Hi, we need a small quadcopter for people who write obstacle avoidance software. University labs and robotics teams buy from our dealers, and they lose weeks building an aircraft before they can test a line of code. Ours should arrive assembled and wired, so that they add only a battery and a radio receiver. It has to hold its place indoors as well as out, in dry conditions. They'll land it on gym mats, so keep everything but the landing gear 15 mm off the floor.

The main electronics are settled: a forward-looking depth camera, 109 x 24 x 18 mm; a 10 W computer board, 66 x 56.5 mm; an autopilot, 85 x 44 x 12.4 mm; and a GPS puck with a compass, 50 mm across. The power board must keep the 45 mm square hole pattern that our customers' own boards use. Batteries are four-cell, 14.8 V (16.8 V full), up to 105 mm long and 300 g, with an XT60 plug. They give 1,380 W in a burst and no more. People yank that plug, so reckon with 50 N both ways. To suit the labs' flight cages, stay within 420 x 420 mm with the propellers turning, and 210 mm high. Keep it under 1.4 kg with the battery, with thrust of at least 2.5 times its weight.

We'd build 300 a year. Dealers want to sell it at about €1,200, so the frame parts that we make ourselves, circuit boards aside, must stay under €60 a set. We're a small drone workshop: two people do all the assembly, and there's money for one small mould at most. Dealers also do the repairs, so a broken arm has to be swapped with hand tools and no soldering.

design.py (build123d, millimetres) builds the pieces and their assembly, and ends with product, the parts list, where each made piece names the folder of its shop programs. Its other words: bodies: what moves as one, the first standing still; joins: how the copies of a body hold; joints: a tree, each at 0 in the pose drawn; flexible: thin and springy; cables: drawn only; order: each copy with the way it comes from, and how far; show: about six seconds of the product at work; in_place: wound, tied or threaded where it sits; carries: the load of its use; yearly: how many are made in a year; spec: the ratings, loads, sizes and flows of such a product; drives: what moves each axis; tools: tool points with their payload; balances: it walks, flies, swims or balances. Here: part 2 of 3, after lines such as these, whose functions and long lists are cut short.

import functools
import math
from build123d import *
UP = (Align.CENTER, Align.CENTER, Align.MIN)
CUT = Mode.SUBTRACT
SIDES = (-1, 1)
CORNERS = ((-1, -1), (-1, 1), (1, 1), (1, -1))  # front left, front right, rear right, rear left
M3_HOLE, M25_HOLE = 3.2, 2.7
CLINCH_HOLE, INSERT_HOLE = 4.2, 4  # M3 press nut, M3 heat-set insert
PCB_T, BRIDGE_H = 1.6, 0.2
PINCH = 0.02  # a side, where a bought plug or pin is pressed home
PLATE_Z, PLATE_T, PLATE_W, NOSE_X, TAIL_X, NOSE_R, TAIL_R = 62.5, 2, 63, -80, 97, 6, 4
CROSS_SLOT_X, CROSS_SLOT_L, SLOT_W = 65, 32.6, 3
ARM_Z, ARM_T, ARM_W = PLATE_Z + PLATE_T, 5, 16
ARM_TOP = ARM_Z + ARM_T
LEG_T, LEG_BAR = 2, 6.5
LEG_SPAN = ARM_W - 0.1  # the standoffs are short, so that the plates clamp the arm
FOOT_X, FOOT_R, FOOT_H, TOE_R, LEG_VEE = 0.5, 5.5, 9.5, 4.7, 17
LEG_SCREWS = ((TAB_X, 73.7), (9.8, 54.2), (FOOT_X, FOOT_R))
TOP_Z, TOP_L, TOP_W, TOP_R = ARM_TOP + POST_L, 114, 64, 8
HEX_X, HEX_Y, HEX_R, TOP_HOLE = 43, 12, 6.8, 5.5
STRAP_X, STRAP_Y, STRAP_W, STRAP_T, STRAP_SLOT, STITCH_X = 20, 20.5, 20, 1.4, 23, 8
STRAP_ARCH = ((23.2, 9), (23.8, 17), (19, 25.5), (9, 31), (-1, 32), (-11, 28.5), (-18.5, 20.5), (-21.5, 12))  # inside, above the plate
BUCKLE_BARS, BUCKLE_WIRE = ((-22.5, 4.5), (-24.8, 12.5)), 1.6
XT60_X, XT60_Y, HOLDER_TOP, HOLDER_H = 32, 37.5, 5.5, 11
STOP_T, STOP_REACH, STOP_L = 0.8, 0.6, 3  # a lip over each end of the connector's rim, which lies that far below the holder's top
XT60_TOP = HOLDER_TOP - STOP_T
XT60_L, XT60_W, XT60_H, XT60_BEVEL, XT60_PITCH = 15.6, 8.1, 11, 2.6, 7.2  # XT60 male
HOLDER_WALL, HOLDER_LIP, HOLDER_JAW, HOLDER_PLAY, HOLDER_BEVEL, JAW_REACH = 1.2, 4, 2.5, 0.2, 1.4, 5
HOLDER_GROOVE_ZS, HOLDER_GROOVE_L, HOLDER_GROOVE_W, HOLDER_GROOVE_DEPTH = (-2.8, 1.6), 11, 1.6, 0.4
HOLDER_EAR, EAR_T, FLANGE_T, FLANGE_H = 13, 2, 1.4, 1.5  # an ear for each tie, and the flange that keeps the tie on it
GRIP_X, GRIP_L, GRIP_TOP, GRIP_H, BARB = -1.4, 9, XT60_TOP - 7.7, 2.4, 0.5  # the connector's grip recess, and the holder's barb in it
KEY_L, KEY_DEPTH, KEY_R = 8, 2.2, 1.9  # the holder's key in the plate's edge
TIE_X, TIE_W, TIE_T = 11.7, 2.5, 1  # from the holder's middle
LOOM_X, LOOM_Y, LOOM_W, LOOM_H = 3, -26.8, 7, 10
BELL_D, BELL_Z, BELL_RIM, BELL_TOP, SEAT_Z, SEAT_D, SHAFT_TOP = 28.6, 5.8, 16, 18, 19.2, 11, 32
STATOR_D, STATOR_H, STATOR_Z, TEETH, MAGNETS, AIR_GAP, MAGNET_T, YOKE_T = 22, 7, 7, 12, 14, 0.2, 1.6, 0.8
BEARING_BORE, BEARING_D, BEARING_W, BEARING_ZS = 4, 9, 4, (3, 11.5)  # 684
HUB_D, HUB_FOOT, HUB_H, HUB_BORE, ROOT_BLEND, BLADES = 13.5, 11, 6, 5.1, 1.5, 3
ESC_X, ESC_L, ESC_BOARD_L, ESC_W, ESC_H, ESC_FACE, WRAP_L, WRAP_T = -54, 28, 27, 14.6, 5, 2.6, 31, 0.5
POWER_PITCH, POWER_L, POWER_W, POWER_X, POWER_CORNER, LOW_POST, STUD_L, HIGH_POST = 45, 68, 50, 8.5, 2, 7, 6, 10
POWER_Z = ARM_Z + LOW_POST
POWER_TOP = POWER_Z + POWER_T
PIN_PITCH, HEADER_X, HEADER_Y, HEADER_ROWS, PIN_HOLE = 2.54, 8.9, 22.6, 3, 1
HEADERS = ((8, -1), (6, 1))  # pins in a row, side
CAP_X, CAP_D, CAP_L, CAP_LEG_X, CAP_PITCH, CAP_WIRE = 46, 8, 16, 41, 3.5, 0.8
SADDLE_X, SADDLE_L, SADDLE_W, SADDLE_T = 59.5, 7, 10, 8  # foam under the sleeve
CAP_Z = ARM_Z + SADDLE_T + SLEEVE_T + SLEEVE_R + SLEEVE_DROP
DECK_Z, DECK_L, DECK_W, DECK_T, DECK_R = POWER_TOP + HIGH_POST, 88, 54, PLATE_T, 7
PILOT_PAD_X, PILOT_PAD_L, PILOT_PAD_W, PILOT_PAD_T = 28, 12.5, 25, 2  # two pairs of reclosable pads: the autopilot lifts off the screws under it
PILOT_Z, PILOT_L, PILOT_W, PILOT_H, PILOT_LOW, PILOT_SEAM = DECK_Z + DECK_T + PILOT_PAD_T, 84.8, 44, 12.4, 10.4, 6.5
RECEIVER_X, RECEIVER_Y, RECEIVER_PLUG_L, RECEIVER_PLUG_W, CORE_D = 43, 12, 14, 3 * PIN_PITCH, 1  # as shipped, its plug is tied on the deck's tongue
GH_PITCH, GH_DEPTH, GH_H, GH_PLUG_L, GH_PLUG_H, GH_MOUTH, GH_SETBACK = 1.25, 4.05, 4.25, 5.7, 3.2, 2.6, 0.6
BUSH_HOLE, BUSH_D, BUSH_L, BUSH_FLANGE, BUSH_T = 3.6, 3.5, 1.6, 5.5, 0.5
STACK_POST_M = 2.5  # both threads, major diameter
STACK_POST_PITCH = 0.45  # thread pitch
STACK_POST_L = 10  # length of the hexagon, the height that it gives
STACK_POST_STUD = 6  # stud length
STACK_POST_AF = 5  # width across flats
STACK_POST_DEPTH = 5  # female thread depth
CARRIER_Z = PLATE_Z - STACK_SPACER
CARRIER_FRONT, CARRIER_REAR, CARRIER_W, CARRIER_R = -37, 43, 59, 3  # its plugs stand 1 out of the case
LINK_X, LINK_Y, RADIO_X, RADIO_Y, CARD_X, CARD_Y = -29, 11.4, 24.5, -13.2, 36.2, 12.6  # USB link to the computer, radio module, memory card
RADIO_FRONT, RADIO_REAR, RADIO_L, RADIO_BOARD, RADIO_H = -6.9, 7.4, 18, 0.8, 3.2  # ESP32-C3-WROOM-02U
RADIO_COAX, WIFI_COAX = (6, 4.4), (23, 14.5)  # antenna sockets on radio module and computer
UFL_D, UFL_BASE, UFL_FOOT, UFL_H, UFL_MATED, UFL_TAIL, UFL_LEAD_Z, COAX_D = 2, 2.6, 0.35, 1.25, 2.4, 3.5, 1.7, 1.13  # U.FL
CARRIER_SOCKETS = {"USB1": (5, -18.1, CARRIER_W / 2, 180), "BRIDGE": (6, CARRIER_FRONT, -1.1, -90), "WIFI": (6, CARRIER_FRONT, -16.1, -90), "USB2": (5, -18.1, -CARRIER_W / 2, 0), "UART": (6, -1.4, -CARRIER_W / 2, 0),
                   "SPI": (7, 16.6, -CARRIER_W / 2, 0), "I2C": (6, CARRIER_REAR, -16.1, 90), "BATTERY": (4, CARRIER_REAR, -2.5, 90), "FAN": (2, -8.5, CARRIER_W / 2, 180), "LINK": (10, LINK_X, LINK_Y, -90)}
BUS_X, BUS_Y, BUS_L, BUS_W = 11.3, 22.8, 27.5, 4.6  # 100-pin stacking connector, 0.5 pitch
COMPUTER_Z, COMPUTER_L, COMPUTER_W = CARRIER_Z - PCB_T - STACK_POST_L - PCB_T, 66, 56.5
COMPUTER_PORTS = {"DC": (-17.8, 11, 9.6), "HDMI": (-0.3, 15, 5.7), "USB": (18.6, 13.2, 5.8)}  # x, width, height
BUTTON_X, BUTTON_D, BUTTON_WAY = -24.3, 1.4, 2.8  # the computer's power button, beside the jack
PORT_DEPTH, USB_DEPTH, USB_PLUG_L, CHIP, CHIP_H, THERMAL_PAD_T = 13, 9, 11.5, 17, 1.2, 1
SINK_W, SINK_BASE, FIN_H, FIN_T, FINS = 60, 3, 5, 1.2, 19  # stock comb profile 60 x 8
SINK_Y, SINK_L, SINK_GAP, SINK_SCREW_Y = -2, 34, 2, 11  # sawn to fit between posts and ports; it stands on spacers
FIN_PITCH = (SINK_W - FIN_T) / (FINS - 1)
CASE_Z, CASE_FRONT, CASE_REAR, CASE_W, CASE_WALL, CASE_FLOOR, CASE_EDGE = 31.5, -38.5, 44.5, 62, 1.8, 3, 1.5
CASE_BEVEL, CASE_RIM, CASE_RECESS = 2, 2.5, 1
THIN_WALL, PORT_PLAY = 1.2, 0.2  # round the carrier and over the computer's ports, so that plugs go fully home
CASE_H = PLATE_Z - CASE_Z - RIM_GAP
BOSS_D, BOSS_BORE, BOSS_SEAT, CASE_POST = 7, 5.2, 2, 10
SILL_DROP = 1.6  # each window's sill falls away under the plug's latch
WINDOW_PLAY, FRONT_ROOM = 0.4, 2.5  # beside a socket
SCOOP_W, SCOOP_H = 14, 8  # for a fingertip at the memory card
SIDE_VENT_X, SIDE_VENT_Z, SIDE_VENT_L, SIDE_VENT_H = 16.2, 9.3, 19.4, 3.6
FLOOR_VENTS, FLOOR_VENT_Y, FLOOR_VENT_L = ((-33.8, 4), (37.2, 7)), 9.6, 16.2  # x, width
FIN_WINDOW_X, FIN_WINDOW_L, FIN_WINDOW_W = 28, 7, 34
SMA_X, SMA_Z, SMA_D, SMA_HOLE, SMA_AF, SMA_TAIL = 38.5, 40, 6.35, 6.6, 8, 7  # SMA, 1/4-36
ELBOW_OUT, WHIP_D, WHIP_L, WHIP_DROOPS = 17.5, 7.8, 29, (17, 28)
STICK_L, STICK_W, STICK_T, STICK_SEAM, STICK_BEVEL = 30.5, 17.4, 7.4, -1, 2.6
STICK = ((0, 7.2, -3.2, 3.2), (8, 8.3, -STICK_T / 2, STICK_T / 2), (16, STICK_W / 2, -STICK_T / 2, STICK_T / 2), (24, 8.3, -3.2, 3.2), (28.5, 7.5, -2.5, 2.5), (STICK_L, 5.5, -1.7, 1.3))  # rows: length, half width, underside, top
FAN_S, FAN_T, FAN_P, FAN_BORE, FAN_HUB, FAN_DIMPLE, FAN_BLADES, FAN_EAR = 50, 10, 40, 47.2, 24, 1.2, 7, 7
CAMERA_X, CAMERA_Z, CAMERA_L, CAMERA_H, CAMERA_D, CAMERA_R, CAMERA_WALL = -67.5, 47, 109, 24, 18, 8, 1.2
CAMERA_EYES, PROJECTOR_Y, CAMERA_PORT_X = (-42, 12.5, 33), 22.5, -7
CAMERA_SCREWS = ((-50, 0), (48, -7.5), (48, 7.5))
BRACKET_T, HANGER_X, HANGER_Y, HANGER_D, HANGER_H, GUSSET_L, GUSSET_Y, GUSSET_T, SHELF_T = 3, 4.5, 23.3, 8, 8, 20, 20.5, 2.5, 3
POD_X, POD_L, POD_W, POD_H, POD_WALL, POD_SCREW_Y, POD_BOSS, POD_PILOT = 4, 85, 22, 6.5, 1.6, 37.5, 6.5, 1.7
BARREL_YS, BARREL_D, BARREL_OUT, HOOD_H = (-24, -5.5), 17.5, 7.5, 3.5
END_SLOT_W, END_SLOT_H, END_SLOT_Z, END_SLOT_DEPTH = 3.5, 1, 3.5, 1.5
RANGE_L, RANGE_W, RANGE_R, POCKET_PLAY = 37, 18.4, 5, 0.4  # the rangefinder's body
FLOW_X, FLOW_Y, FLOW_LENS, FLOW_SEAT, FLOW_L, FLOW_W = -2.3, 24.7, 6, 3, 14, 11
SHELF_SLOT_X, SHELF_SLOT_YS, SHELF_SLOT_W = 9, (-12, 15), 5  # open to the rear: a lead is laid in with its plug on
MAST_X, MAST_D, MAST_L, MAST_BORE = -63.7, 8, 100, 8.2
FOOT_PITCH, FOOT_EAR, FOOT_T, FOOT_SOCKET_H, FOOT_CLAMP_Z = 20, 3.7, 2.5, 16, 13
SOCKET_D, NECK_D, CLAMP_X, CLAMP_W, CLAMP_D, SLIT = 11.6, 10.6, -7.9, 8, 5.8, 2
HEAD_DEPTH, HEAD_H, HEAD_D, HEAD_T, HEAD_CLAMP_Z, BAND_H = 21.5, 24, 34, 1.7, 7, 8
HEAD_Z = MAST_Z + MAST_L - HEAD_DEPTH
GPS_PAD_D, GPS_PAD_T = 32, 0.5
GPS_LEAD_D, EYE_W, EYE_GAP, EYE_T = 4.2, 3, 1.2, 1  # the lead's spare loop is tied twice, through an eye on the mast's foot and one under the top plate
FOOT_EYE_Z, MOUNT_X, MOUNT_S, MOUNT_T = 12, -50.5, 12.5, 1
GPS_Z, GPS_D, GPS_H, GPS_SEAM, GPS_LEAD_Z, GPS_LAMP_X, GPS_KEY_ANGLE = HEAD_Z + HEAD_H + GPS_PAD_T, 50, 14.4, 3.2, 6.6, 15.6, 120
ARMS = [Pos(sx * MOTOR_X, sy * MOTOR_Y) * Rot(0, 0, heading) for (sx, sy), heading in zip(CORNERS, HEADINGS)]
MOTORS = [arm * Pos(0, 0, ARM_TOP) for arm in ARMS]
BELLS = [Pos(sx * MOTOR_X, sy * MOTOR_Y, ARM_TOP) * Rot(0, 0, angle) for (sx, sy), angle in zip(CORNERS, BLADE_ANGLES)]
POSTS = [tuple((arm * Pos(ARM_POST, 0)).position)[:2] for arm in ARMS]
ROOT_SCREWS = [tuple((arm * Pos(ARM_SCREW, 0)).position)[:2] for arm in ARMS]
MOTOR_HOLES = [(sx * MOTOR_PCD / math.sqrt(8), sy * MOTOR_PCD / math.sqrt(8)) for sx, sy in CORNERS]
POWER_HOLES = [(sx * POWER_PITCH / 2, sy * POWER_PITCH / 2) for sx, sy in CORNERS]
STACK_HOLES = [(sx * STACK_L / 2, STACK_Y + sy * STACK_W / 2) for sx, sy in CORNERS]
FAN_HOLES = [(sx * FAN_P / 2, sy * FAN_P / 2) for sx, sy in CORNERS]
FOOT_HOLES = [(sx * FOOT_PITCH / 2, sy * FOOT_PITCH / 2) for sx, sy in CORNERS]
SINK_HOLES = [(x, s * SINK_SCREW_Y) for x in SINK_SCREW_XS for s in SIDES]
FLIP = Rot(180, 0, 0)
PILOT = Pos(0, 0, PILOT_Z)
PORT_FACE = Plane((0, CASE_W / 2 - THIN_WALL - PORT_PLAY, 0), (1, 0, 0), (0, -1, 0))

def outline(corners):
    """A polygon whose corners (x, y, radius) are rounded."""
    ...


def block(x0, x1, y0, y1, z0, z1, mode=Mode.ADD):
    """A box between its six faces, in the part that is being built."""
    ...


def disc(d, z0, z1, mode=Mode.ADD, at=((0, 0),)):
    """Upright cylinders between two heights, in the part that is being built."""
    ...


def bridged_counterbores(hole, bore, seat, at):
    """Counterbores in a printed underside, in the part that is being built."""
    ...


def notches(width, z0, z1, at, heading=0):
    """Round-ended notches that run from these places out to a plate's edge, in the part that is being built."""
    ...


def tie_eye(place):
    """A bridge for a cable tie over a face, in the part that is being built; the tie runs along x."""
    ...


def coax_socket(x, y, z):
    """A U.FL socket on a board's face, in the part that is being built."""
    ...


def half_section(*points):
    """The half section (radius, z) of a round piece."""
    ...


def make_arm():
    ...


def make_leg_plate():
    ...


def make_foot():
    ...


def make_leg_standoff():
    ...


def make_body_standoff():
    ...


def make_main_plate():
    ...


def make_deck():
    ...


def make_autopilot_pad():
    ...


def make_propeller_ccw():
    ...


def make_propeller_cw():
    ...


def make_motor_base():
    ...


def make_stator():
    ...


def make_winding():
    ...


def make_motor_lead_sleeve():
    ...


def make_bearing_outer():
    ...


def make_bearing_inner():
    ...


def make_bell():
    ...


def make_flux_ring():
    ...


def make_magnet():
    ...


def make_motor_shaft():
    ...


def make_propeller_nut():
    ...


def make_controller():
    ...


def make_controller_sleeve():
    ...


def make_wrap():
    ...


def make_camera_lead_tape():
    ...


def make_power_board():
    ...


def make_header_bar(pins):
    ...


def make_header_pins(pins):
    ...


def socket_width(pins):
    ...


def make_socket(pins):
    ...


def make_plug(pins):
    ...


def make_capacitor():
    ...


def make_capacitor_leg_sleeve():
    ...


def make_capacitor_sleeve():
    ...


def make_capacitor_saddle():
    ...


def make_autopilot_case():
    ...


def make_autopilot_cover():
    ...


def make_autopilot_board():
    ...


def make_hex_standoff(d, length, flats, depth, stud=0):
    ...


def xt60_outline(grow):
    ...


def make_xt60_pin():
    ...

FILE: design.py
def make_xt60_holder():
    """The connector goes in from below up to two lips, which take the pull of the battery's plug; a barb takes its push. The fork is keyed into the plate's edge, and two ties draw it home."""
    play = HOLDER_PLAY / 2
    x, y, edge = XT60_L / 2 + play + HOLDER_WALL, XT60_W / 2 + play + HOLDER_WALL, TOP_W / 2 - XT60_Y
    wall, ledge, jaw = XT60_W / 2 + play, GRIP_TOP - HOLDER_PLAY, -PLATE_T - HOLDER_PLAY
    low, tip, lead_in, nose = jaw - HOLDER_JAW, edge - JAW_REACH, 0.6, XT60_BEVEL + 0.4
    with BuildPart() as holder:
        extrude(Plane.XY.offset(HOLDER_TOP) * outline([(-x, edge, 0), (x, edge, 0), (x, y - nose, 0.5), (x - nose, y, 0.5), (HOLDER_BEVEL - x, y, 0.5), (-x, y - HOLDER_BEVEL, 0.5)]), -HOLDER_H)
        block(-x + 1.5, x - 2, edge - HOLDER_LIP, edge, 0, HOLDER_LIP)
        extrude(Plane.YZ * outline([(tip, low, 0), (edge + EAR_T, low, 0), (edge + EAR_T, 0, 0), (edge, 0, 0), (edge, jaw, 0), (tip + lead_in, jaw, 0), (tip, jaw - lead_in, 0)]), HOLDER_EAR, both=True)
        for s in SIDES:
            block(s * HOLDER_EAR, s * (HOLDER_EAR + FLANGE_T), edge, edge + EAR_T + TIE_T - 0.2, low - FLANGE_H, FLANGE_H)
        with BuildSketch(), Locations((0, edge)):
            RectangleRounded(KEY_L, 2 * KEY_DEPTH, KEY_R)
        extrude(amount=jaw)
        extrude(Plane.XY.offset(XT60_TOP) * xt60_outline(play), -XT60_H, mode=CUT)
        extrude(Plane.XY.offset(XT60_TOP) * xt60_outline(-STOP_REACH), STOP_T, mode=CUT)  # the plug's nose passes between the lips
        block(STOP_L - XT60_L / 2, XT60_L / 2 - STOP_L, -wall, wall, XT60_TOP, HOLDER_TOP, CUT)
        chamfer(holder.faces().sort_by(Axis.Z).filter_by(Plane.XY).filter_by(lambda face: face.inner_wires())[0].inner_wires()[0].edges(), 0.3)
        extrude(Plane.YZ.offset(GRIP_X) * outline([(wall, ledge, 0), (wall - play - BARB, ledge, 0), (wall - play - BARB, ledge - 0.4, 0), (wall, ledge - GRIP_H + 2 * HOLDER_PLAY, 0)]), GRIP_L / 2 - HOLDER_PLAY, both=True)
        with BuildSketch(Plane.XZ.offset(-y)), Locations(*[((HOLDER_BEVEL - nose) / 2, z) for z in HOLDER_GROOVE_ZS]):
            SlotOverall(HOLDER_GROOVE_L, HOLDER_GROOVE_W)
        extrude(amount=HOLDER_GROOVE_DEPTH, mode=CUT)
    return holder.part


def edge_tie(opening):
    """A cable tie through an opening of the top plate, and round the holder's ear."""
    ear, low = TOP_W / 2 + EAR_T, -PLATE_T - HOLDER_PLAY - HOLDER_JAW
    with BuildPart() as tie:
        with BuildSketch(Plane.YZ):
            drawn = outline([(opening, 0, 0), (opening, -PLATE_T, 0), (TOP_W / 2 - JAW_REACH, low, 0), (ear, low, 0), (ear, 0, 0)])
            offset(drawn, TIE_T)
            add(drawn, mode=CUT)
        extrude(amount=TIE_W / 2, both=True)
        block(-2.3, 2.3, ear + TIE_T - 0.1, ear + TIE_T + 3.5, low, 0)
    return tie.part


def make_holder_tie():
    return edge_tie(HEX_Y + HEX_R * math.sin(math.radians(60)))


def make_slot_tie():
    return edge_tie(STRAP_Y + SLOT_W / 2)


def make_loom_tie():
    with BuildPart() as tie:
        with BuildSketch(Plane.YZ), Locations((0, LOOM_H / 2 + TIE_T)):
            RectangleRounded(LOOM_W + 2 * TIE_T, LOOM_H + 2 * TIE_T, 2 + TIE_T)
            RectangleRounded(LOOM_W, LOOM_H, 2, mode=CUT)
        extrude(amount=TIE_W / 2, both=True)
        block(-2.3, 2.3, -2.5, 2.5, LOOM_H + TIE_T, LOOM_H + TIE_T + 3.6)
    return tie.part


def make_receiver_tie():
    side, top = RECEIVER_PLUG_W / 2, PIN_PITCH + CORE_D
    with BuildPart() as tie:  # round the deck's tongue, the plug and each turn of the coil
        with BuildSketch(Plane.YZ):
            drawn = outline([(-side, -DECK_T, 0), (side, -DECK_T, 0), (side, top, CORE_D / 2), (-side, top, CORE_D / 2)])
            offset(drawn, TIE_T)
            add(drawn, mode=CUT)
        extrude(amount=TIE_W / 2, both=True)
        block(-2.3, 2.3, side + TIE_T - 0.1, side + TIE_T + 3.5, -1, 3.7)
    return tie.part


def make_gps_tie():
    side, top = GPS_LEAD_D / 2, EYE_GAP + EYE_T + GPS_LEAD_D
    with BuildPart() as tie:  # through an eye, and round the lead
        with BuildSketch(Plane.XZ):
            drawn = outline([(-side, EYE_GAP, 0), (side, EYE_GAP, 0), (side, top, side - 0.1), (-side, top, side - 0.1)])
            offset(drawn, TIE_T)
            add(drawn, mode=CUT)
        extrude(amount=TIE_W / 2, both=True)
        block(-side - TIE_T - 3.5, 0.1 - side - TIE_T, -2.3, 2.3, EYE_GAP, EYE_GAP + 4.7)
    return tie.part


def make_tie_mount():
    with BuildPart() as mount:
        with BuildSketch():
            RectangleRounded(MOUNT_S, MOUNT_S, 1)
        extrude(amount=-MOUNT_T)
        tie_eye(Pos())
    return mount.part


def strap_section(grow):
    """The room inside the strap, larger by grow."""
    y = STRAP_Y - SLOT_W / 2
    arch = [(a + grow * a / math.hypot(a, b - 12), b + grow * (b - 12) / math.hypot(a, b - 12)) for a, b in STRAP_ARCH]
    with BuildSketch() as sketch:
        with BuildLine():
            Polyline((-y - grow, 0.5), (-y - grow, -PLATE_T - grow), (y + grow, -PLATE_T - grow), (y + grow, 0.5))
            Spline((y + grow, 0.5), *arch, (-y - grow, 0.5))
        make_face()
    return Plane.YZ * sketch.sketch


def make_strap():
    (_, low), (_, high) = BUCKLE_BARS
    with BuildPart() as tongue:  # the hook end, turned back over the crown
        extrude(strap_section(STRAP_T + 1.8), STRAP_W / 2, both=True)
    with BuildPart() as reach:
        with BuildSketch(Plane.XZ), Locations((0, 38)):
            SlotOverall(44, STRAP_W - 0.1, rotation=90)
        extrude(amount=-40)
        block(-STRAP_W / 2 + 0.05, STRAP_W / 2 - 0.05, -40, 0, high, 60)
    with BuildPart() as stitches:  # along each edge and round the end
        with BuildSketch(Plane.XZ), Locations((0, 38)):
            SlotCenterToCenter(44 - STRAP_W, 2 * STITCH_X + 0.5, rotation=90)
            SlotCenterToCenter(44 - STRAP_W, 2 * STITCH_X - 0.5, rotation=90, mode=CUT)
        extrude(amount=-40)
        for s in SIDES:
            block(s * STITCH_X - 0.25, s * STITCH_X + 0.25, -40, 0, high, 50)
        extrude(strap_section(STRAP_T + 1.45), STRAP_W, both=True, mode=CUT)
    with BuildPart() as strap:
        add(tongue.part & reach.part)
        extrude(strap_section(STRAP_T), STRAP_W / 2, both=True)
        extrude(strap_section(0), STRAP_W, both=True, mode=CUT)
        add(stitches.part, mode=CUT)
        with Locations(*[(0, y, z) for y, z in BUCKLE_BARS]):
            Cylinder(BUCKLE_WIRE / 2 + 1.6, STRAP_W, rotation=(0, 90, 0))
            Cylinder(BUCKLE_WIRE / 2, STRAP_W, rotation=(0, 90, 0), mode=CUT)
    return strap.part


def make_buckle():
    (y0, z0), (y1, z1) = BUCKLE_BARS
    x = STRAP_W / 2 + 2.2
    with BuildPart() as buckle:
        with BuildLine() as path:
            FilletPolyline((-x, y0, z0), (x, y0, z0), (x, y1, z1), (-x, y1, z1), radius=2, close=True)
        with BuildSketch(Plane(path.wire() @ 0, z_dir=path.wire() % 0)):
            Circle(BUCKLE_WIRE / 2)
        sweep(path=path.wire())
    return buckle.part


# ---- Computer


def make_carrier_board():
    with BuildPart() as board:
        with BuildSketch(), Locations(((CARRIER_FRONT + CARRIER_REAR) / 2, 0)):
            RectangleRounded(CARRIER_REAR - CARRIER_FRONT, CARRIER_W, CARRIER_R)
        extrude(amount=PCB_T)
        disc(M25_HOLE, 0, PCB_T, CUT, [(x, -y) for x, y in STACK_HOLES])
    return board.part


def make_bus_socket():
    with BuildPart() as socket:
        Box(BUS_L, BUS_W, STACK_POST_L / 2 + 1, align=UP)
        block(-BUS_L / 2 + 1, BUS_L / 2 - 1, -1, 1, STACK_POST_L / 2 - 1, STACK_POST_L, CUT)
        chamfer(socket.faces().sort_by(Axis.Z)[-1].inner_wires()[0].edges(), 0.5)
    return socket.part


def make_radio_module():
    (x, y), side = RADIO_COAX, RADIO_L / 2
    with BuildPart() as module:
        block(-side, side, RADIO_FRONT, RADIO_REAR, 0, RADIO_BOARD)
        block(1 - side, side - 1, RADIO_FRONT + 0.6, RADIO_REAR - 0.6, RADIO_BOARD, RADIO_H)  # shield
        block(x - 2.5, side, y - 2.5, RADIO_REAR, RADIO_BOARD, RADIO_H, CUT)
        coax_socket(x, y, RADIO_BOARD)
    return module.part


def make_antenna_plug():
    with BuildPart() as plug:  # U.FL, from the board's face; its lead leaves toward +x
        disc(UFL_BASE, UFL_FOOT, UFL_MATED)
        block(0, UFL_TAIL, -0.8, 0.8, 2 * UFL_LEAD_Z - UFL_MATED, UFL_MATED)
        disc(UFL_D - 2 * PINCH, UFL_FOOT, UFL_H, CUT)
    return plug.part


def make_stack_bush():
    with BuildPart() as bush:  # its flange lies on z = 0
        disc(BUSH_FLANGE, 0, BUSH_T)
        disc(BUSH_D, -BUSH_L, 0)
        chamfer(bush.edges().group_by(Axis.Z)[0], 0.2)
        disc(M25_HOLE, -BUSH_L, BUSH_T, CUT)
    return bush.part


def make_computer():
    with BuildPart() as board:
        with BuildSketch():
            RectangleRounded(COMPUTER_L, COMPUTER_W, 2)
        extrude(amount=PCB_T)
        disc(M25_HOLE, 0, PCB_T, CUT, STACK_HOLES)
        disc(2.2, 0, PCB_T, CUT, [(x, y + SINK_Y) for x, y in SINK_HOLES])
        block(-CHIP / 2, CHIP / 2, SINK_Y - CHIP / 2, SINK_Y + CHIP / 2, -CHIP_H, 0)  # processor
        block(10, 21, -12, 0, -1, 0)  # memory
        block(-15.5, -9.5, -8, 4, -1, 0)  # power manager
        block(-12, 1, -10, 1.5, PCB_T, PCB_T + 1)  # flash
        block(8, 20, 4, 16, PCB_T, PCB_T + 1.5)  # WiFi module
        coax_socket(*WIFI_COAX, PCB_T)
        block(BUTTON_X - 0.9, BUTTON_X + 0.9, COMPUTER_W / 2 - 3, COMPUTER_W / 2, -1.8, 0)  # power button
        with BuildSketch(Plane.XZ.offset(-COMPUTER_W / 2)), Locations((BUTTON_X, -0.9)):
            Circle(BUTTON_D / 2)
        extrude(amount=COMPUTER_W / 2 - PORT_FACE.origin.Y)
        block(BUS_X - BUS_L / 2, BUS_X + BUS_L / 2, -BUS_Y - BUS_W / 2, -BUS_Y + BUS_W / 2, PCB_T, PCB_T + STACK_POST_L / 2 - 1)
        block(BUS_X - BUS_L / 2 + 1, BUS_X + BUS_L / 2 - 1, -BUS_Y - 1, -BUS_Y + 1, PCB_T, PCB_T + STACK_POST_L / 2 + 1)
    return board.part


def make_dc_jack():
    x, wide, high = COMPUTER_PORTS["DC"]
    with BuildPart() as jack:  # 5.5 x 2.1
        with BuildSketch(PORT_FACE), Locations((x, -high / 2)):
            Rectangle(wide, high)
        extrude(amount=PORT_DEPTH)
        with BuildSketch(PORT_FACE), Locations((x, -5.8)):
            Circle(3.1)
            Circle(1, mode=CUT)
        extrude(amount=9, mode=CUT)
    return jack.part


def hdmi_section(inset):
    x, wide, high = COMPUTER_PORTS["HDMI"]
    a, top = wide / 2 - inset, -inset
    return PORT_FACE * Pos(x, 0) * outline([(-a, inset - high, 0.4), (a, inset - high, 0.4), (a, top - 1.8, 0.3), (a - 2.2, top, 0.3), (2.2 - a, top, 0.3), (-a, top - 1.8, 0.3)])


def make_hdmi_socket():
    x, _, high = COMPUTER_PORTS["HDMI"]
    with BuildPart() as socket:
        extrude(hdmi_section(0), PORT_DEPTH - 2)
        extrude(hdmi_section(0.5), 7, mode=CUT)
        with BuildSketch(PORT_FACE.offset(1)), Locations((x, -high / 2 - 0.3)):
            Rectangle(11, 1.2)
        extrude(amount=7)
    return socket.part


def make_usb_socket():
    x, wide, high = COMPUTER_PORTS["USB"]
    with BuildPart() as socket:  # USB-A, 12 x 4.5 plug
        with BuildSketch(PORT_FACE), Locations((x, -high / 2)):
            RectangleRounded(wide, high, 0.5)
        extrude(amount=PORT_DEPTH)
        with BuildSketch(PORT_FACE), Locations((x, -high / 2)):
            Rectangle(12, 4.5 - 2 * PINCH)  # its springs grip the plug
        extrude(amount=USB_DEPTH, mode=CUT)
    return socket.part


def stick_section(y, side, low, top):
    """Bevelled below the seam, and rounded above it."""
    flank = [(side - STICK_BEVEL, low, 0.5), (side, STICK_SEAM + 0.3, 0.5), (side, top, 0.6 * top + 0.5)]
    return Plane.XZ.offset(-y) * outline(flank + [(-x, z, radius) for x, z, radius in flank[::-1]])


def stick_shell(z0, z1):
    with BuildPart() as shell:
        loft([stick_section(*row) for row in STICK])
        block(-STICK_W, STICK_W, 0, STICK_L, z0, z1, Mode.INTERSECT)
        block(1.5, 4.5, STICK_L - 4.5, STICK_L - 2, -STICK_T, STICK_T, CUT)  # lanyard eye
    return shell.part


def make_stick_base():
    with BuildPart() as base:
        add(stick_shell(-STICK_T, STICK_SEAM))
        block(-6, 6, -USB_PLUG_L, 0, -2.25, 2.25)  # USB-A plug
    return base.part


def make_stick_top():
    with BuildPart() as top:
        add(stick_shell(STICK_SEAM, STICK_T))
    return top.part


def sink_section():
    """The profile's outline (x, z); its flat back lies on z = 0."""
    root, tip = -SINK_BASE, -SINK_BASE - FIN_H
    fins = [(SINK_W - FIN_T) / 2 - k * FIN_PITCH for k in range(FINS)]
    under = [p for x in fins for p in ((x + FIN_T / 2, root), (x + FIN_T / 2, tip), (x - FIN_T / 2, tip), (x - FIN_T / 2, root))][1:-1]
    return [*under, (-SINK_W / 2, 0), (SINK_W / 2, 0)]


def make_heat_sink():
    with BuildPart() as sink:
        extrude(Plane.XZ * outline([(x, z, 0) for x, z in sink_section()]), SINK_L / 2, both=True)
        disc(2, -SINK_BASE, 0, CUT, SINK_HOLES)  # M2 through
    return sink.part


def make_thermal_pad():
    with BuildPart() as pad:  # squeezed a fifth between processor and heat sink
        with BuildSketch():
            RectangleRounded(CHIP, CHIP, 1)
        extrude(amount=THERMAL_PAD_T)
    return pad.part

def make_case():
    middle, length, side = (CASE_FRONT + CASE_REAR) / 2, CASE_REAR - CASE_FRONT, CASE_W / 2
    board, socket_top = COMPUTER_Z - CASE_Z, CARRIER_Z - PCB_T - CASE_Z
    sill, lintel = socket_top - GH_H - 0.2, socket_top + 0.2
    ports = [(x - wide / 2 - 0.7, x + wide / 2 + 0.7, board - high - 0.4) for x, wide, high in COMPUTER_PORTS.values()]
    with BuildPart() as case:
        with BuildSketch() as plan:
            with Locations((middle, 0)):
                Rectangle(length, CASE_W)
            chamfer(plan.vertices(), CASE_BEVEL)
        extrude(amount=CASE_H)
        chamfer(case.edges().group_by(Axis.Z)[0], CASE_EDGE)
        block(CASE_FRONT + CASE_WALL, CASE_REAR - CASE_WALL, CASE_WALL - side, side - CASE_WALL, CASE_FLOOR, CASE_H, CUT)
        with BuildSketch(Plane.XY.offset(socket_top - 0.6)), Locations((middle, 0)):
            RectangleRounded(length - 2 * THIN_WALL, CASE_W - 2 * THIN_WALL, 2)
        extrude(amount=CASE_H, mode=CUT)
        block(BUTTON_X - BUTTON_WAY / 2, ports[-1][1], 0, side - THIN_WALL, ports[0][2], CASE_H, CUT)
        disc(BOSS_D, CASE_FLOOR, board - CASE_POST, at=STACK_HOLES)  # under the computer's posts
        with BuildSketch():  # the underside lies back inside a rim, before and behind the fan
            with Locations((middle, 0)):
                RectangleRounded(length - 2 * CASE_RIM, CASE_W - 2 * CASE_RIM, 2)
            Rectangle(FAN_S + 1, CASE_W, mode=CUT)
            with Locations(*STACK_HOLES):
                Circle(BOSS_BORE / 2 + CASE_WALL, mode=CUT)
        extrude(amount=CASE_RECESS, mode=CUT)
        disc(M25_HOLE, 0, board, CUT, STACK_HOLES)
        bridged_counterbores(M25_HOLE + 0.1, BOSS_BORE, BOSS_SEAT, STACK_HOLES)
        with BuildSketch():  # air ways in the floor
            Circle(FAN_BORE / 2)
            with Locations((FIN_WINDOW_X, SINK_Y)):
                RectangleRounded(FIN_WINDOW_L, FIN_WINDOW_W - 2, 1)
            for x, wide in FLOOR_VENTS:
                with Locations(*[(x, s * FLOOR_VENT_Y) for s in SIDES]):
                    RectangleRounded(wide, FLOOR_VENT_L, 1.5)
        extrude(amount=CASE_FLOOR, mode=CUT)
        disc(INSERT_HOLE, 0, CASE_FLOOR, CUT, FAN_HOLES)
        with BuildSketch(Plane.XZ.offset(side)), Locations(*[(s * SIDE_VENT_X, SIDE_VENT_Z) for s in SIDES]):
            RectangleRounded(SIDE_VENT_L, SIDE_VENT_H, 1)
        extrude(amount=-CASE_WALL, mode=CUT)
        for left, right, low in ports[::2]:
            block(left, right, side - CASE_WALL, side, low, board + 0.2, CUT)
        extrude(Pos(0, 0, board) * hdmi_section(-WINDOW_PLAY), CASE_WALL, both=True, mode=CUT)
        with Locations((BUTTON_X, side, board - 0.9)):
            Cylinder(BUTTON_WAY / 2, 2 * CASE_WALL, rotation=(90, 0, 0), mode=CUT)
        for pins, x, y, turn in [place for name, place in CARRIER_SOCKETS.items() if name != "LINK"]:
            out = side - CARRIER_W / 2
            top, room = (CASE_H, FRONT_ROOM) if x == CARRIER_FRONT else (lintel, WINDOW_PLAY)  # the front plugs share one window, open to the rim
            window = outline([(-1, sill, 0), (out / 2, sill, 0), (out, sill - SILL_DROP, 0), (out, top, 0), (-1, top, 0)])
            extrude(Pos(x, -y) * Rot(0, 0, -turn) * (Plane.YZ * window), socket_width(pins) / 2 + room, both=True, mode=CUT)
        with Locations((SMA_X, 0, SMA_Z - CASE_Z)):
            Cylinder(SMA_HOLE / 2, CASE_W, rotation=(90, 0, 0), mode=CUT)
        with BuildSketch(Plane.YZ.offset(CASE_REAR)), Locations((-CARD_Y, lintel + 1 - SCOOP_H / 2)):
            RectangleRounded(SCOOP_W, SCOOP_H, 1)
        extrude(amount=-CASE_WALL, mode=CUT)
        for x, y in ROOT_SCREWS[:2]:  # room for the front press nuts
            block(CASE_FRONT, CASE_FRONT + CASE_WALL, y - 3.7, y + 3.7, CASE_H - 3.2, CASE_H, CUT)
    return case.part


def make_fan_frame():
    with BuildPart() as frame:  # the outlet on z = 0
        with BuildSketch():
            RectangleRounded(FAN_S, FAN_S, 4.2)
            Circle(FAN_BORE / 2, mode=CUT)
        extrude(amount=FAN_T)
        with BuildSketch(Plane.XY.offset(FAN_T)):  # pockets beside the ears
            RectangleRounded(FAN_S - 2.4, FAN_S - 2.4, 3)
            Circle(FAN_BORE / 2 + 1.2, mode=CUT)
            with Locations(*FAN_HOLES):
                Circle(4.6, mode=CUT)
        extrude(amount=-4, mode=CUT)
        disc(3.4, 0, FAN_T, CUT, FAN_HOLES)
        disc(6.6, FAN_EAR, FAN_T, CUT, FAN_HOLES)
        disc(FAN_HUB, 0, 1.8)
        with PolarLocations((FAN_HUB + FAN_BORE) / 4, 4, 90):
            Box((FAN_BORE - FAN_HUB) / 2 + 1.5, 2.4, 1.8, align=UP)
        disc(FAN_HUB - 4.4, 1.8, FAN_T - 2.4)  # the motor's stator
        disc(2.06, 0.8, FAN_T, CUT)
    return frame.part


def make_fan_rotor():
    low, high, tip = 2.3, FAN_T - 0.4, FAN_BORE / 2 - 0.7
    with BuildPart() as blade:
        for radius, lean, sweep_back in ((FAN_HUB / 2 - 1, 50, 0), (17.5, 36, -0.5), (tip + 1, 28, 2)):
            c, s = math.cos(math.radians(lean)), math.sin(math.radians(lean))
            half = (high - low - 1.2) / s / 2
            with BuildSketch(Plane((radius, sweep_back, (low + high) / 2), (0, c, s), (1, 0, 0))):
                with BuildLine():
                    ThreePointArc((-half, 0), (0, half * 0.14 + 0.8), (half, 0))
                    ThreePointArc((half, 0), (0, half * 0.14), (-half, 0))
                make_face()
        loft()
        disc(2 * tip, low, high, Mode.INTERSECT)
    with BuildPart() as rotor:
        disc(FAN_HUB, low, high)
        fillet(rotor.edges().group_by(Axis.Z)[-1], 0.8)
        with PolarLocations(0, FAN_BLADES):
            add(blade.part)
        disc(FAN_HUB - 3.6, low, high - 1.4, CUT)
        disc(2, 1, high - 1)
        disc(FAN_DIMPLE, high - 0.3, high, CUT)
    return rotor.part


def make_sma_socket():
    with BuildPart() as socket:  # z = 0 on the wall's outside
        with BuildSketch(Plane.XY.offset(-CASE_WALL)):
            Circle(SMA_AF / 2)
        extrude(amount=-2)
        disc(SMA_D, -CASE_WALL, 8)
        disc(2.6, -CASE_WALL - SMA_TAIL, -CASE_WALL)
    return socket.part


def make_sma_nut():
    with BuildPart() as nut:
        with BuildSketch():
            RegularPolygon(SMA_AF / 2, 6, major_radius=False)
        extrude(amount=2.2)
        disc(9.6, 0, 0.5)
        disc(SMA_D, 0, 2.2, CUT)
    return nut.part


def make_antenna_elbow():
    with BuildPart() as elbow:
        with BuildSketch(Plane.XY.offset(5.5)):
            RegularPolygon(SMA_AF / 2, 6, major_radius=False)
        extrude(amount=6)
        disc(SMA_AF - 0.4, 3.5, 12.3)
        disc(5, 12.3, ELBOW_OUT)
        with Locations((0, 0, ELBOW_OUT)):
            Box(6.4, 6.4, 6.4)
        disc(4.4, ELBOW_OUT, ELBOW_OUT + 3.4)
        disc(SMA_D, 3.5, 8, CUT)
    return elbow.part


def make_antenna_whip():
    r = WHIP_D / 2
    grooves = [p for z in (WHIP_L - 8, WHIP_L - 5.5) for p in ((r, z), (r - 0.3, z + 0.3), (r, z + 0.6))]
    with BuildPart() as whip:
        revolve(half_section((0, 3.2), (r - 0.4, 3.2), (r, 4.5), *grooves, (r, WHIP_L, 3), (0, WHIP_L)), Axis.Z)
    return whip.part


# ---- Depth camera and ground sensors


def make_camera_bracket():
    top, low = PLATE_Z - CAMERA_Z, -CAMERA_H / 2
    hangers, posts = [(HANGER_X, s * HANGER_Y) for s in SIDES], [(POD_X, s * POD_SCREW_Y) for s in SIDES]
    with BuildPart() as bracket:
        with BuildSketch(Plane.XY.offset(low)), Locations((POD_X, 0)):
            SlotOverall(POD_L, POD_W, rotation=90)
        extrude(amount=SHELF_T)
        block(-POD_W, 0, -POD_L, POD_L, low, top, CUT)
        with BuildSketch(Plane.YZ):
            RectangleRounded(CAMERA_L, CAMERA_H, CAMERA_R)
        extrude(amount=BRACKET_T)
        block(0, BRACKET_T, -HANGER_Y - HANGER_D / 2, HANGER_Y + HANGER_D / 2, 0, top)
        for s in SIDES:
            extrude(Plane.XZ.offset(s * GUSSET_Y) * outline([(1, top, 0), (1, top - GUSSET_L, 0), (BRACKET_T, top - GUSSET_L, 0), (GUSSET_L, top - 2, 0), (GUSSET_L, top, 0)]), GUSSET_T / 2, both=True)
            block(1, HANGER_X, s * HANGER_Y - HANGER_D / 2, s * HANGER_Y + HANGER_D / 2, top - HANGER_H, top)
            block(1, POD_X, s * POD_SCREW_Y - POD_BOSS / 2, s * POD_SCREW_Y + POD_BOSS / 2, low, -low)
        disc(HANGER_D, top - HANGER_H, top, at=hangers)
        disc(POD_BOSS, low, -low, at=posts)
        disc(INSERT_HOLE, top - 4, top, CUT, hangers)
        disc(M3_HOLE, top - 6.8, top, CUT, hangers)
        disc(POD_PILOT, low, low + 9, CUT, posts)
        with Locations(*[(0, y, z) for y, z in CAMERA_SCREWS]):
            Cylinder(M25_HOLE / 2, 2 * BRACKET_T, rotation=(0, 90, 0), mode=CUT)
        notches(SHELF_SLOT_W, low, low + SHELF_T, [(SHELF_SLOT_X, y) for y in SHELF_SLOT_YS])
    return bracket.part


def make_sensor_housing():
    screws = [(0, s * POD_SCREW_Y) for s in SIDES]
    with BuildPart() as housing:
        with BuildSketch():
            SlotOverall(POD_L, POD_W, rotation=90)
        extrude(amount=POD_H)
        chamfer(housing.edges().group_by(Axis.Z)[0], 0.5)
        with BuildSketch(Plane.XY.offset(POD_WALL)), Locations((0, sum(BARREL_YS) / 2)):  # the rangefinder's pocket
            RectangleRounded(RANGE_W + POCKET_PLAY, RANGE_L + POCKET_PLAY, RANGE_R)
        extrude(amount=POD_H, mode=CUT)
        block(FLOW_X - (FLOW_W + POCKET_PLAY) / 2, SHELF_SLOT_X - POD_X + 2.5, SHELF_SLOT_YS[1] - 2.5, FLOW_Y + (FLOW_L + POCKET_PLAY) / 2, FLOW_SEAT, POD_H, CUT)  # pocket of the flow sensor and its lead
        disc(2.5, 0, POD_H, CUT, screws)
        bridged_counterbores(2.6, 5.2, 2, screws)
        disc(BARREL_D + 0.3, 0, POD_WALL, CUT, [(0, y) for y in BARREL_YS])
        block(-3, 3, *BARREL_YS, 0, POD_WALL, CUT)
        block(FLOW_X - FLOW_LENS / 2 - 0.2, FLOW_X + FLOW_LENS / 2 + 0.2, FLOW_Y - FLOW_LENS / 2 - 0.2, FLOW_Y + FLOW_LENS / 2 + 0.2, 0, FLOW_SEAT, CUT)
        block(-END_SLOT_W / 2, END_SLOT_W / 2, POD_L / 2 - END_SLOT_DEPTH, POD_L / 2, END_SLOT_Z, END_SLOT_Z + END_SLOT_H, CUT)
    return housing.part


def make_rangefinder():
    barrels = [(0, y) for y in BARREL_YS]
    with BuildPart() as sensor:
        with BuildSketch(Plane.XY.offset(POD_WALL)), Locations((0, sum(BARREL_YS) / 2)):
            RectangleRounded(RANGE_W, RANGE_L, RANGE_R)
        extrude(amount=POD_H - POD_WALL)
        disc(BARREL_D, -BARREL_OUT, POD_WALL, at=barrels)
        block(-2.8, 2.8, *BARREL_YS, 1 - BARREL_OUT, POD_WALL)
        disc(BARREL_D - 2, -BARREL_OUT, 0, CUT, barrels)
    return sensor.part


def make_range_lens():
    with BuildPart() as lens:
        disc(BARREL_D - 2, HOOD_H - BARREL_OUT, 0)
    return lens.part


def make_flow_sensor():
    with BuildPart() as sensor:
        block(-FLOW_W / 2, FLOW_W / 2, -FLOW_L / 2, FLOW_L / 2, FLOW_SEAT, FLOW_SEAT + 1)
        block(-FLOW_LENS / 2, FLOW_LENS / 2, -FLOW_LENS / 2, FLOW_LENS / 2, 0.6, FLOW_SEAT)
        disc(4.2, 0, 0.6)
        disc(2, 0, 0.8, CUT)
        block(-2.5, 2.5, -3, 3, FLOW_SEAT + 1, FLOW_SEAT + 2.2)
    return sensor.part


def make_camera_shell():
    with BuildPart() as shell:
        with BuildSketch(Plane.YZ):
            RectangleRounded(CAMERA_L, CAMERA_H, CAMERA_R)
        extrude(amount=-CAMERA_D)
        chamfer(shell.edges().group_by(Axis.X)[0], 0.4)
        with BuildSketch(Plane.YZ.offset(-CAMERA_WALL)):
            RectangleRounded(CAMERA_L - 2 * CAMERA_WALL, CAMERA_H - 2 * CAMERA_WALL, CAMERA_R - CAMERA_WALL)
        extrude(amount=-CAMERA_D, mode=CUT)
        with Locations(*[Pos(0, y, z) * Rot(0, -90, 0) for y, z in CAMERA_SCREWS]):
            Cylinder(2.6, 4.6, align=UP)
            Cylinder(1.25, 4.6, align=UP, mode=CUT)  # M2.5
        with BuildSketch(Plane.XZ.offset(-CAMERA_L / 2)), Locations((CAMERA_PORT_X, 0)):
            SlotOverall(8.25 - 2 * PINCH, 2.4 - 2 * PINCH, rotation=90)  # USB-C
        extrude(amount=3, mode=CUT)
    return shell.part


def make_camera_window():
    with BuildPart() as window:
        with BuildSketch(Plane.YZ.offset(-CAMERA_D)):
            RectangleRounded(CAMERA_L - 2 * CAMERA_WALL, CAMERA_H - 2 * CAMERA_WALL, CAMERA_R - CAMERA_WALL)
            with Locations(*[(y, 0) for y in CAMERA_EYES]):
                Circle(3.6, mode=CUT)
            with Locations((PROJECTOR_Y, 0)):
                RectangleRounded(5, 5, 0.8, mode=CUT)
        extrude(amount=1)
    return window.part


def make_camera_board():
    with BuildPart() as board:
        block(-5.8, -4.6, -50, 46, -8, 8)
        block(-7.2, -5.8, -24, -12, -6, 6)  # depth processor
        block(-6.8, -5.8, -5, -2, -1.5, 1.5)  # inertial sensor
        for y in CAMERA_EYES:
            block(-10, -5.8, y - 4.5, y + 4.5, -4.5, 4.5)  # imagers
        block(-CAMERA_D + 1, -5.8, PROJECTOR_Y - 3, PROJECTOR_Y + 3, -3, 3)  # dot projector
    return board.part


def make_camera_lens():
    with BuildPart() as lens:
        revolve(half_section((0, 10), (3.6, 10), (3.6, CAMERA_D - 0.1), (1.7, CAMERA_D - 1.4), (0.9, CAMERA_D - 1), (0, CAMERA_D - 0.9)), Axis.Z)
    return lens.part


def make_camera_plug():
    with BuildPart() as plug:  # USB-C; its cable leaves toward +z
        with BuildSketch():
            RectangleRounded(6.4, 11, 2)
        extrude(amount=14.5)
        with BuildSketch():
            SlotOverall(8.25, 2.4, rotation=90)
        extrude(amount=-6.6)
        with Locations((0, 0, 14.5)):
            Cone(2.9, 2.4, 9, align=UP)
    return plug.part


# ---- Mast and GPS


def clamp(z, slit_from, slit_to):
    """The ears and slit of a mast clamp, in the part that is being built."""
    with Locations((CLAMP_X, 0, z)):
        Cylinder(CLAMP_D / 2, CLAMP_W, rotation=(90, 0, 0))
    block(CLAMP_X, -MAST_BORE / 2, -CLAMP_W / 2, CLAMP_W / 2, z - CLAMP_D / 2, z + CLAMP_D / 2)
    with Locations((CLAMP_X, 0, z)):
        Cylinder(M25_HOLE / 2, CLAMP_W, rotation=(90, 0, 0), mode=CUT)
    block(CLAMP_X - CLAMP_D, 0, -SLIT / 2, SLIT / 2, slit_from, slit_to, CUT)


def make_mast_foot():
    with BuildPart() as foot:
        with BuildSketch() as cross:
            with PolarLocations(0, 2, 45, 180):
                SlotCenterToCenter(FOOT_PITCH * math.sqrt(2), 2 * FOOT_EAR)
            fillet([v for v in cross.vertices() if math.hypot(v.X, v.Y) < FOOT_PITCH / 2], 6)
        extrude(amount=FOOT_T)
        revolve(half_section((0, FOOT_T), (SOCKET_D / 2 + 1.2, FOOT_T), (SOCKET_D / 2, FOOT_T + 1.2, 1), (SOCKET_D / 2, FOOT_SOCKET_H, 0.6), (0, FOOT_SOCKET_H)), Axis.Z)
        clamp(FOOT_CLAMP_Z, FOOT_T + 3, FOOT_SOCKET_H)
        tie_eye(Pos(SOCKET_D / 2, 0, FOOT_EYE_Z) * Rot(0, 90, 0))
        revolve(half_section((0, FOOT_T), (MAST_BORE / 2, FOOT_T), (MAST_BORE / 2, FOOT_SOCKET_H - 0.4), (MAST_BORE / 2 + 0.4, FOOT_SOCKET_H), (0, FOOT_SOCKET_H)), Axis.Z, mode=CUT)
        disc(M3_HOLE, 0, FOOT_T, CUT, FOOT_HOLES)
    return foot.part


def make_mast():
    with BuildPart() as mast:  # a solid rod, which the clamps can't crush
        disc(MAST_D, 0, MAST_L)
    return mast.part


def make_mast_head():
    neck, band, low, high, under = NECK_D / 2, SOCKET_D / 2, HEAD_CLAMP_Z - BAND_H / 2, HEAD_CLAMP_Z + BAND_H / 2, HEAD_H - HEAD_T
    with BuildPart() as head:
        revolve(half_section((0, 0), (neck, 0), (neck, low - 0.5), (band, low), (band, high), (neck, high + 0.5), (neck, under - 1, 1.5), (HEAD_D / 2, under + 0.5, 0.6), (HEAD_D / 2, HEAD_H), (0, HEAD_H)), Axis.Z)
        clamp(HEAD_CLAMP_Z, 0, high + 3)
        revolve(half_section((0, 0), (MAST_BORE / 2 + 0.3, 0), (MAST_BORE / 2, 0.3), (MAST_BORE / 2, HEAD_DEPTH), (0, HEAD_DEPTH)), Axis.Z, mode=CUT)
    return head.part


def make_gps_pad():
    with BuildPart() as pad:
        disc(GPS_PAD_D, 0, GPS_PAD_T)
    return pad.part


def gps_dome(inset):
    r, top = GPS_D / 2 - inset, GPS_H - inset
    with BuildPart() as dome:
        with BuildSketch(Plane.XZ):
            with BuildLine():
                Polyline((0, top), (0, GPS_SEAM), (r - 1.1, GPS_SEAM))
                crown = TangentArc((0, top), (r - 3.5 + 0.7 * inset, top - 3.4 + 0.1 * inset), tangent=(1, 0))
                TangentArc(crown @ 1, (r - 1.1, GPS_SEAM), tangent=crown % 1)
            make_face()
        revolve(axis=Axis.Z)
    return dome.part


def make_gps_key():
    with BuildPart() as key:  # safety button and fix lamp, let into the rim
        add(gps_dome(-0.3))
        add(gps_dome(1.2), mode=CUT)
        block(GPS_D / 2 - 5.5, GPS_D, -1.2, 1.2, GPS_SEAM + 1.5, GPS_H, Mode.INTERSECT)
    return key.part


def make_gps_cover():
    with BuildPart() as cover:
        add(gps_dome(0))
        add(gps_dome(1.2), mode=CUT)
        disc(4.6, GPS_SEAM, GPS_H, CUT, [(GPS_LAMP_X, 0)])
        for s in SIDES:
            with Locations(Rot(0, 0, s * GPS_KEY_ANGLE)):
                block(GPS_D / 2 - 5.5, GPS_D, -1.2, 1.2, GPS_SEAM + 1.5, GPS_H, CUT)
        with Locations((GPS_D / 2, 0, GPS_LEAD_Z)):
            Cylinder(3.2, 8, rotation=(0, 90, 0), mode=CUT)
    return cover.part


def make_gps_base():
    r = GPS_D / 2 - 1.1
    with BuildPart() as base:
        revolve(half_section((0, 0), (r - 4.5, 0, 5), (r, GPS_SEAM), (r - 1.2, GPS_SEAM), (r - 5, 1.2), (0, 1.2)), Axis.Z)
        disc(4, 1.2, 4, at=[(sx * 12, sy * 12) for sx, sy in CORNERS])
    return base.part


def make_gps_board():
    with BuildPart() as board:
        disc(43, 4, 5)
        block(-12.5, 12.5, -12.5, 12.5, 5, 9)  # ceramic patch antenna
        block(-8, 8, -6, 6, 1.6, 4)  # receiver
        block(-17, -14, -1.5, 1.5, 5, 6)  # compass
        disc(7, 1.6, 4, at=[(0, 14)])  # buzzer
    return board.part


def make_gps_lamp():
    with BuildPart() as lamp:
        disc(4.6, 5, GPS_H - 1.7)
        fillet(lamp.edges().sort_by(Axis.Z)[-1], 0.6)
    return lamp.part


def make_gps_relief():
    with BuildPart() as relief:
        revolve(half_section((2.25, -2), (3.2, -2), (3.2, 0.1), (4.2, 0.1), (3.1, 6.6, 0.3), (2.25, 6.6)), Axis.Z)
        for z, turn in ((2, 90), (4.4, 0)):  # two pairs of slots, crosswise, let it bend
            with Locations((0, 0, z)), PolarLocations(4.5, 2, turn):
                Box(4, 9, 0.8, mode=CUT)
    return relief.part


# ---- Standard parts


def make_screw(kind, d, length):
    with BuildPart() as screw:
        if kind == "button":  # ISO 7380
            head, high, key = {2.5: (4.7, 1.4, 1.5), 3: (5.7, 1.65, 2)}[d]
            with BuildSketch(Plane.XZ):
                with BuildLine():
                    Polyline((0.65 * key, high), (0, high), (0, 0), (head / 2, 0), (head / 2, 0.25))
                    RadiusArc((head / 2, 0.25), (0.65 * key, high), -0.55 * head)
                make_face()
            revolve(axis=Axis.Z)
        elif kind == "cap":  # ISO 4762
            head, high, key = {2.5: (4.5, 2.5, 2), 3: (5.5, 3, 2.5)}[d]
            disc(head, 0, high)
            chamfer(screw.edges().sort_by(Axis.Z)[-1], 0.25)
        elif kind == "countersunk":  # ISO 10642
            high, key = 0, 2
            revolve(half_section((0, 0), (3.36, 0), (1.5, -1.86), (0, -1.86)), Axis.Z)
        else:  # pan head with cross recess
            head, high, key = {2: (4, 1.6, 0), 2.2: (4.2, 1.8, 0), 3: (5.6, 2.4, 0)}[d]
            revolve(half_section((0, 0), (head / 2, 0), (head / 2, high, 0.55 * high), (0, high)), Axis.Z)
            with Locations((0, 0, high)), PolarLocations(0, 2, 0, 180):
                Box(0.55 * head, 0.13 * head, 1.1 * high, mode=CUT)
        revolve(half_section((0, 0), (d / 2, 0), (d / 2, 0.12 * d - length), (0.38 * d, -length), (0, -length)), Axis.Z)
        if key:
            with BuildSketch(Plane.XY.offset(high)):
                RegularPolygon(key / 2, 6, major_radius=False)
            extrude(amount=-0.4 * d, mode=CUT)
    return screw.part


def make_lock_nut(d, flats, body, high):
    with BuildPart() as nut:
        with BuildSketch():
            RegularPolygon(flats / 2, 6, major_radius=False)
        extrude(amount=body)
        revolve(half_section((0, body), (0.47 * flats, body), (0.47 * flats, high, 0.5), (0, high)), Axis.Z)
        disc(d, 0, high, CUT)
    return nut.part


def make_press_nut():
    with BuildPart() as nut:
        disc(6.3, 0, 1.5)
        disc(CLINCH_HOLE, -0.9, 0)
        disc(3, -0.9, 1.5, CUT)
    return nut.part


def make_stack_post_standoff():
    up, down = (Align.CENTER, Align.CENTER, Align.MIN), (Align.CENTER, Align.CENTER, Align.MAX)
    with BuildPart() as standoff:
        Cylinder(0.59 * STACK_POST_AF, STACK_POST_L, align=up)
        chamfer(standoff.edges().filter_by(GeomType.CIRCLE), 0.08 * STACK_POST_AF)  # turned ends, which cut the hexagon's corners
        with BuildSketch():
            RegularPolygon(STACK_POST_AF / 2, 6, major_radius=False, rotation=30)
        extrude(amount=STACK_POST_L, mode=Mode.INTERSECT)
        with Locations((0, 0, STACK_POST_L)):
            Cylinder(STACK_POST_M / 2, STACK_POST_DEPTH, align=down, mode=Mode.SUBTRACT)  # female thread, at its major diameter
        Cylinder(STACK_POST_M / 2 - 0.65 * STACK_POST_PITCH, 1.5 * STACK_POST_PITCH, align=down)  # undercut
        with Locations((0, 0, -1.5 * STACK_POST_PITCH)):
            Cylinder(STACK_POST_M / 2, STACK_POST_STUD - 1.5 * STACK_POST_PITCH, align=down)  # stud
        chamfer(standoff.edges().group_by(Axis.Z)[0], 0.6 * STACK_POST_PITCH)
    return standoff.part


def make_sleeve(d, bore, z0, z1):
    with BuildPart() as sleeve:
        disc(d, z0, z1)
        disc(bore, z0, z1, CUT)
    return sleeve.part


if __name__ == "__main__":
    arm, leg_plate, foot, leg_standoff, body_standoff = make_arm(), make_leg_plate(), make_foot(), make_leg_standoff(), make_body_standoff()
    motor_base, stator, winding, bell, flux_ring, magnet, motor_shaft = make_motor_base(), make_stator(), make_winding(), make_bell(), make_flux_ring(), make_magnet(), make_motor_shaft()
    bearing_outer, bearing_inner, propeller_nut = make_bearing_outer(), make_bearing_inner(), make_propeller_nut()
    propeller_cw, propeller_ccw = make_propeller_cw(), make_propeller_ccw()
    controller, controller_sleeve, wrap = make_controller(), make_controller_sleeve(), make_wrap()
    motor_lead_sleeve, capacitor_leg_sleeve, autopilot_pad = make_motor_lead_sleeve(), make_capacitor_leg_sleeve(), make_autopilot_pad()
    strap, buckle, gps_key, xt60_pin, camera_lens, range_lens = make_strap(), make_buckle(), make_gps_key(), make_xt60_pin(), make_camera_lens(), make_range_lens()
    sma_socket, sma_nut, antenna_elbow, antenna_whip, press_nut = make_sma_socket(), make_sma_nut(), make_antenna_elbow(), make_antenna_whip(), make_press_nut()
    stack_post, stack_bush, antenna_plug, gps_tie = make_stack_post_standoff(), make_stack_bush(), make_antenna_plug(), make_gps_tie()
    screw, socket, plug = functools.cache(make_screw), functools.cache(make_socket), functools.cache(make_plug)
    hex_standoff, lock_nut, sleeve = functools.cache(make_hex_standoff), functools.cache(make_lock_nut), functools.cache(make_sleeve)
    across = Rot(90, 0, 0)  # a flat piece stood up along the arm
    headers = [Pos(HEADER_X, side * HEADER_Y, POWER_TOP) * Rot(0, 0, 90 - 90 * side) for _, side in HEADERS]
    clamps = [Pos(MAST_X + CLAMP_X, 0, ARM_Z + FOOT_CLAMP_Z) * Rot(90, 0, 0), Pos(MAST_X + CLAMP_X, 0, HEAD_Z + HEAD_CLAMP_Z) * Rot(-90, 0, 0)]
    computer = Pos(0, 0, COMPUTER_Z)
    stick = computer * Pos(COMPUTER_PORTS["USB"][0], PORT_FACE.origin.Y - USB_DEPTH + USB_PLUG_L, -COMPUTER_PORTS["USB"][2] / 2)
    assembly = Compound(children=[
        Pos(0, 0, PLATE_Z) * make_main_plate(),  # Main plate-1
        *[Pos(x, y, PLATE_Z) * FLIP * press_nut for x, y in ROOT_SCREWS],  # Press nut
        *[place * Pos(0, 0, ARM_Z) * arm for place in ARMS],  # Arm
        *[Pos(x, y, ARM_TOP - 0.04) * screw("countersunk", 3, 10) for x, y in ROOT_SCREWS],  # Root screw
        *[Pos(x, y, ARM_TOP) * body_standoff for x, y in POSTS],  # Body standoff
        *[Pos(x, y, PLATE_Z) * FLIP * screw("button", 3, 12) for x, y in POSTS],  # Arm screw
        *[place * Pos(0, y) * across * leg_plate for place in ARMS for y in (-ARM_W / 2, ARM_W / 2 + LEG_T)],  # Leg plate
        *[place * Pos(x, LEG_SPAN / 2, z) * across * leg_standoff for place in ARMS for x, z in LEG_SCREWS],  # Leg standoff
        *[place * Pos(FOOT_X, LEG_SPAN / 2, FOOT_R) * across * foot for place in ARMS],  # Foot
        *[place * Pos(x, s * (ARM_W / 2 + LEG_T), z) * Rot(-90 * s, 0, 0) * screw("button", 3, 8) for place in ARMS for s in SIDES for x, z in LEG_SCREWS],  # Leg screw
        *[place * motor_base for place in MOTORS],  # Motor base
        *[place * stator for place in MOTORS],  # Motor stator
        *[place * winding for place in MOTORS],  # Motor winding
        *[place * motor_lead_sleeve for place in MOTORS],  # Motor lead sleeve
        *[place * Pos(0, 0, z) * bearing_outer for place in MOTORS for z in BEARING_ZS],  # Motor bearing outer ring
        *[place * Pos(0, 0, z) * bearing_inner for place in BELLS for z in BEARING_ZS],  # Motor bearing inner ring
        *[place * motor_shaft for place in BELLS],  # Motor shaft
        *[place * Pos(0, 0, BEARING_ZS[0]) * FLIP * screw("button", 3, 4) for place in BELLS],  # Motor end screw
        *[place * bell for place in BELLS],  # Motor bell
        *[place * flux_ring for place in BELLS],  # Motor flux ring
        *[place * Rot(0, 0, k * 360 / MAGNETS) * magnet for place in BELLS for k in range(MAGNETS)],  # Motor magnet
        *[place * Pos(x, y, ARM_Z) * FLIP * screw("cap", 3, 8) for place in ARMS for x, y in MOTOR_HOLES],  # Motor screw
        *[place * Pos(0, 0, SEAT_Z) * propeller_cw for place in BELLS[0::2]],  # Propeller CW
        *[place * Pos(0, 0, SEAT_Z) * propeller_ccw for place in BELLS[1::2]],  # Propeller CCW
        *[place * Pos(0, 0, SEAT_Z + HUB_H) * propeller_nut for place in BELLS],  # Propeller nut
        *[place * Pos(ESC_X, 0) * controller for place in MOTORS],  # Speed controller
        *[place * Pos(ESC_X, 0) * controller_sleeve for place in MOTORS],  # Controller sleeve
        *[place * Pos(ESC_X, 0) * wrap for place in MOTORS],  # Arm wrap
        MOTORS[1] * Pos(ESC_X, 0) * make_camera_lead_tape(),  # Camera lead tape-1
        *[Pos(x, y, ARM_Z) * hex_standoff(3, LOW_POST, 5.5, 5, STUD_L) for x, y in POWER_HOLES],  # Low post
        *[Pos(x, y, PLATE_Z) * FLIP * screw("button", 3, 6) for x, y in POWER_HOLES],  # Post screw
        Pos(0, 0, POWER_Z) * make_power_board(),  # Power board-1
        headers[0] * make_header_bar(HEADERS[0][0]),  # Servo header bar-1
        headers[0] * make_header_pins(HEADERS[0][0]),  # Servo header pins-1
        headers[1] * make_header_bar(HEADERS[1][0]),  # Capture header bar-1
        headers[1] * make_header_pins(HEADERS[1][0]),  # Capture header pins-1
        Pos(CAP_X, 0, CAP_Z) * make_capacitor(),  # Capacitor-1
        Pos(CAP_X, 0, CAP_Z) * make_capacitor_sleeve(),  # Capacitor sleeve-1
        *[Pos(CAP_X, s * CAP_PITCH / 2, CAP_Z) * capacitor_leg_sleeve for s in SIDES],  # Capacitor leg sleeve

        Pos(SADDLE_X, 0, ARM_Z) * make_capacitor_saddle(),  # Capacitor saddle-1
        *[Pos(x, y, POWER_TOP) * hex_standoff(3, HIGH_POST, 5.5, HIGH_POST) for x, y in POWER_HOLES],  # High post
        Pos(0, 0, DECK_Z) * make_deck(),  # Deck-1
        *[Pos(x, y, DECK_Z + DECK_T - 0.04) * screw("countersunk", 3, 6) for x, y in POWER_HOLES],  # Deck screw
        *[Pos(s * PILOT_PAD_X, 0, DECK_Z + DECK_T) * autopilot_pad for s in SIDES],  # Deck pad
        *[Pos(s * PILOT_PAD_X, 0, PILOT_Z) * FLIP * autopilot_pad for s in SIDES],  # Autopilot pad
        PILOT * make_autopilot_case(),  # Autopilot case-1
        PILOT * make_autopilot_board(),  # Autopilot board-1
        PILOT * make_autopilot_cover(),  # Autopilot cover-1
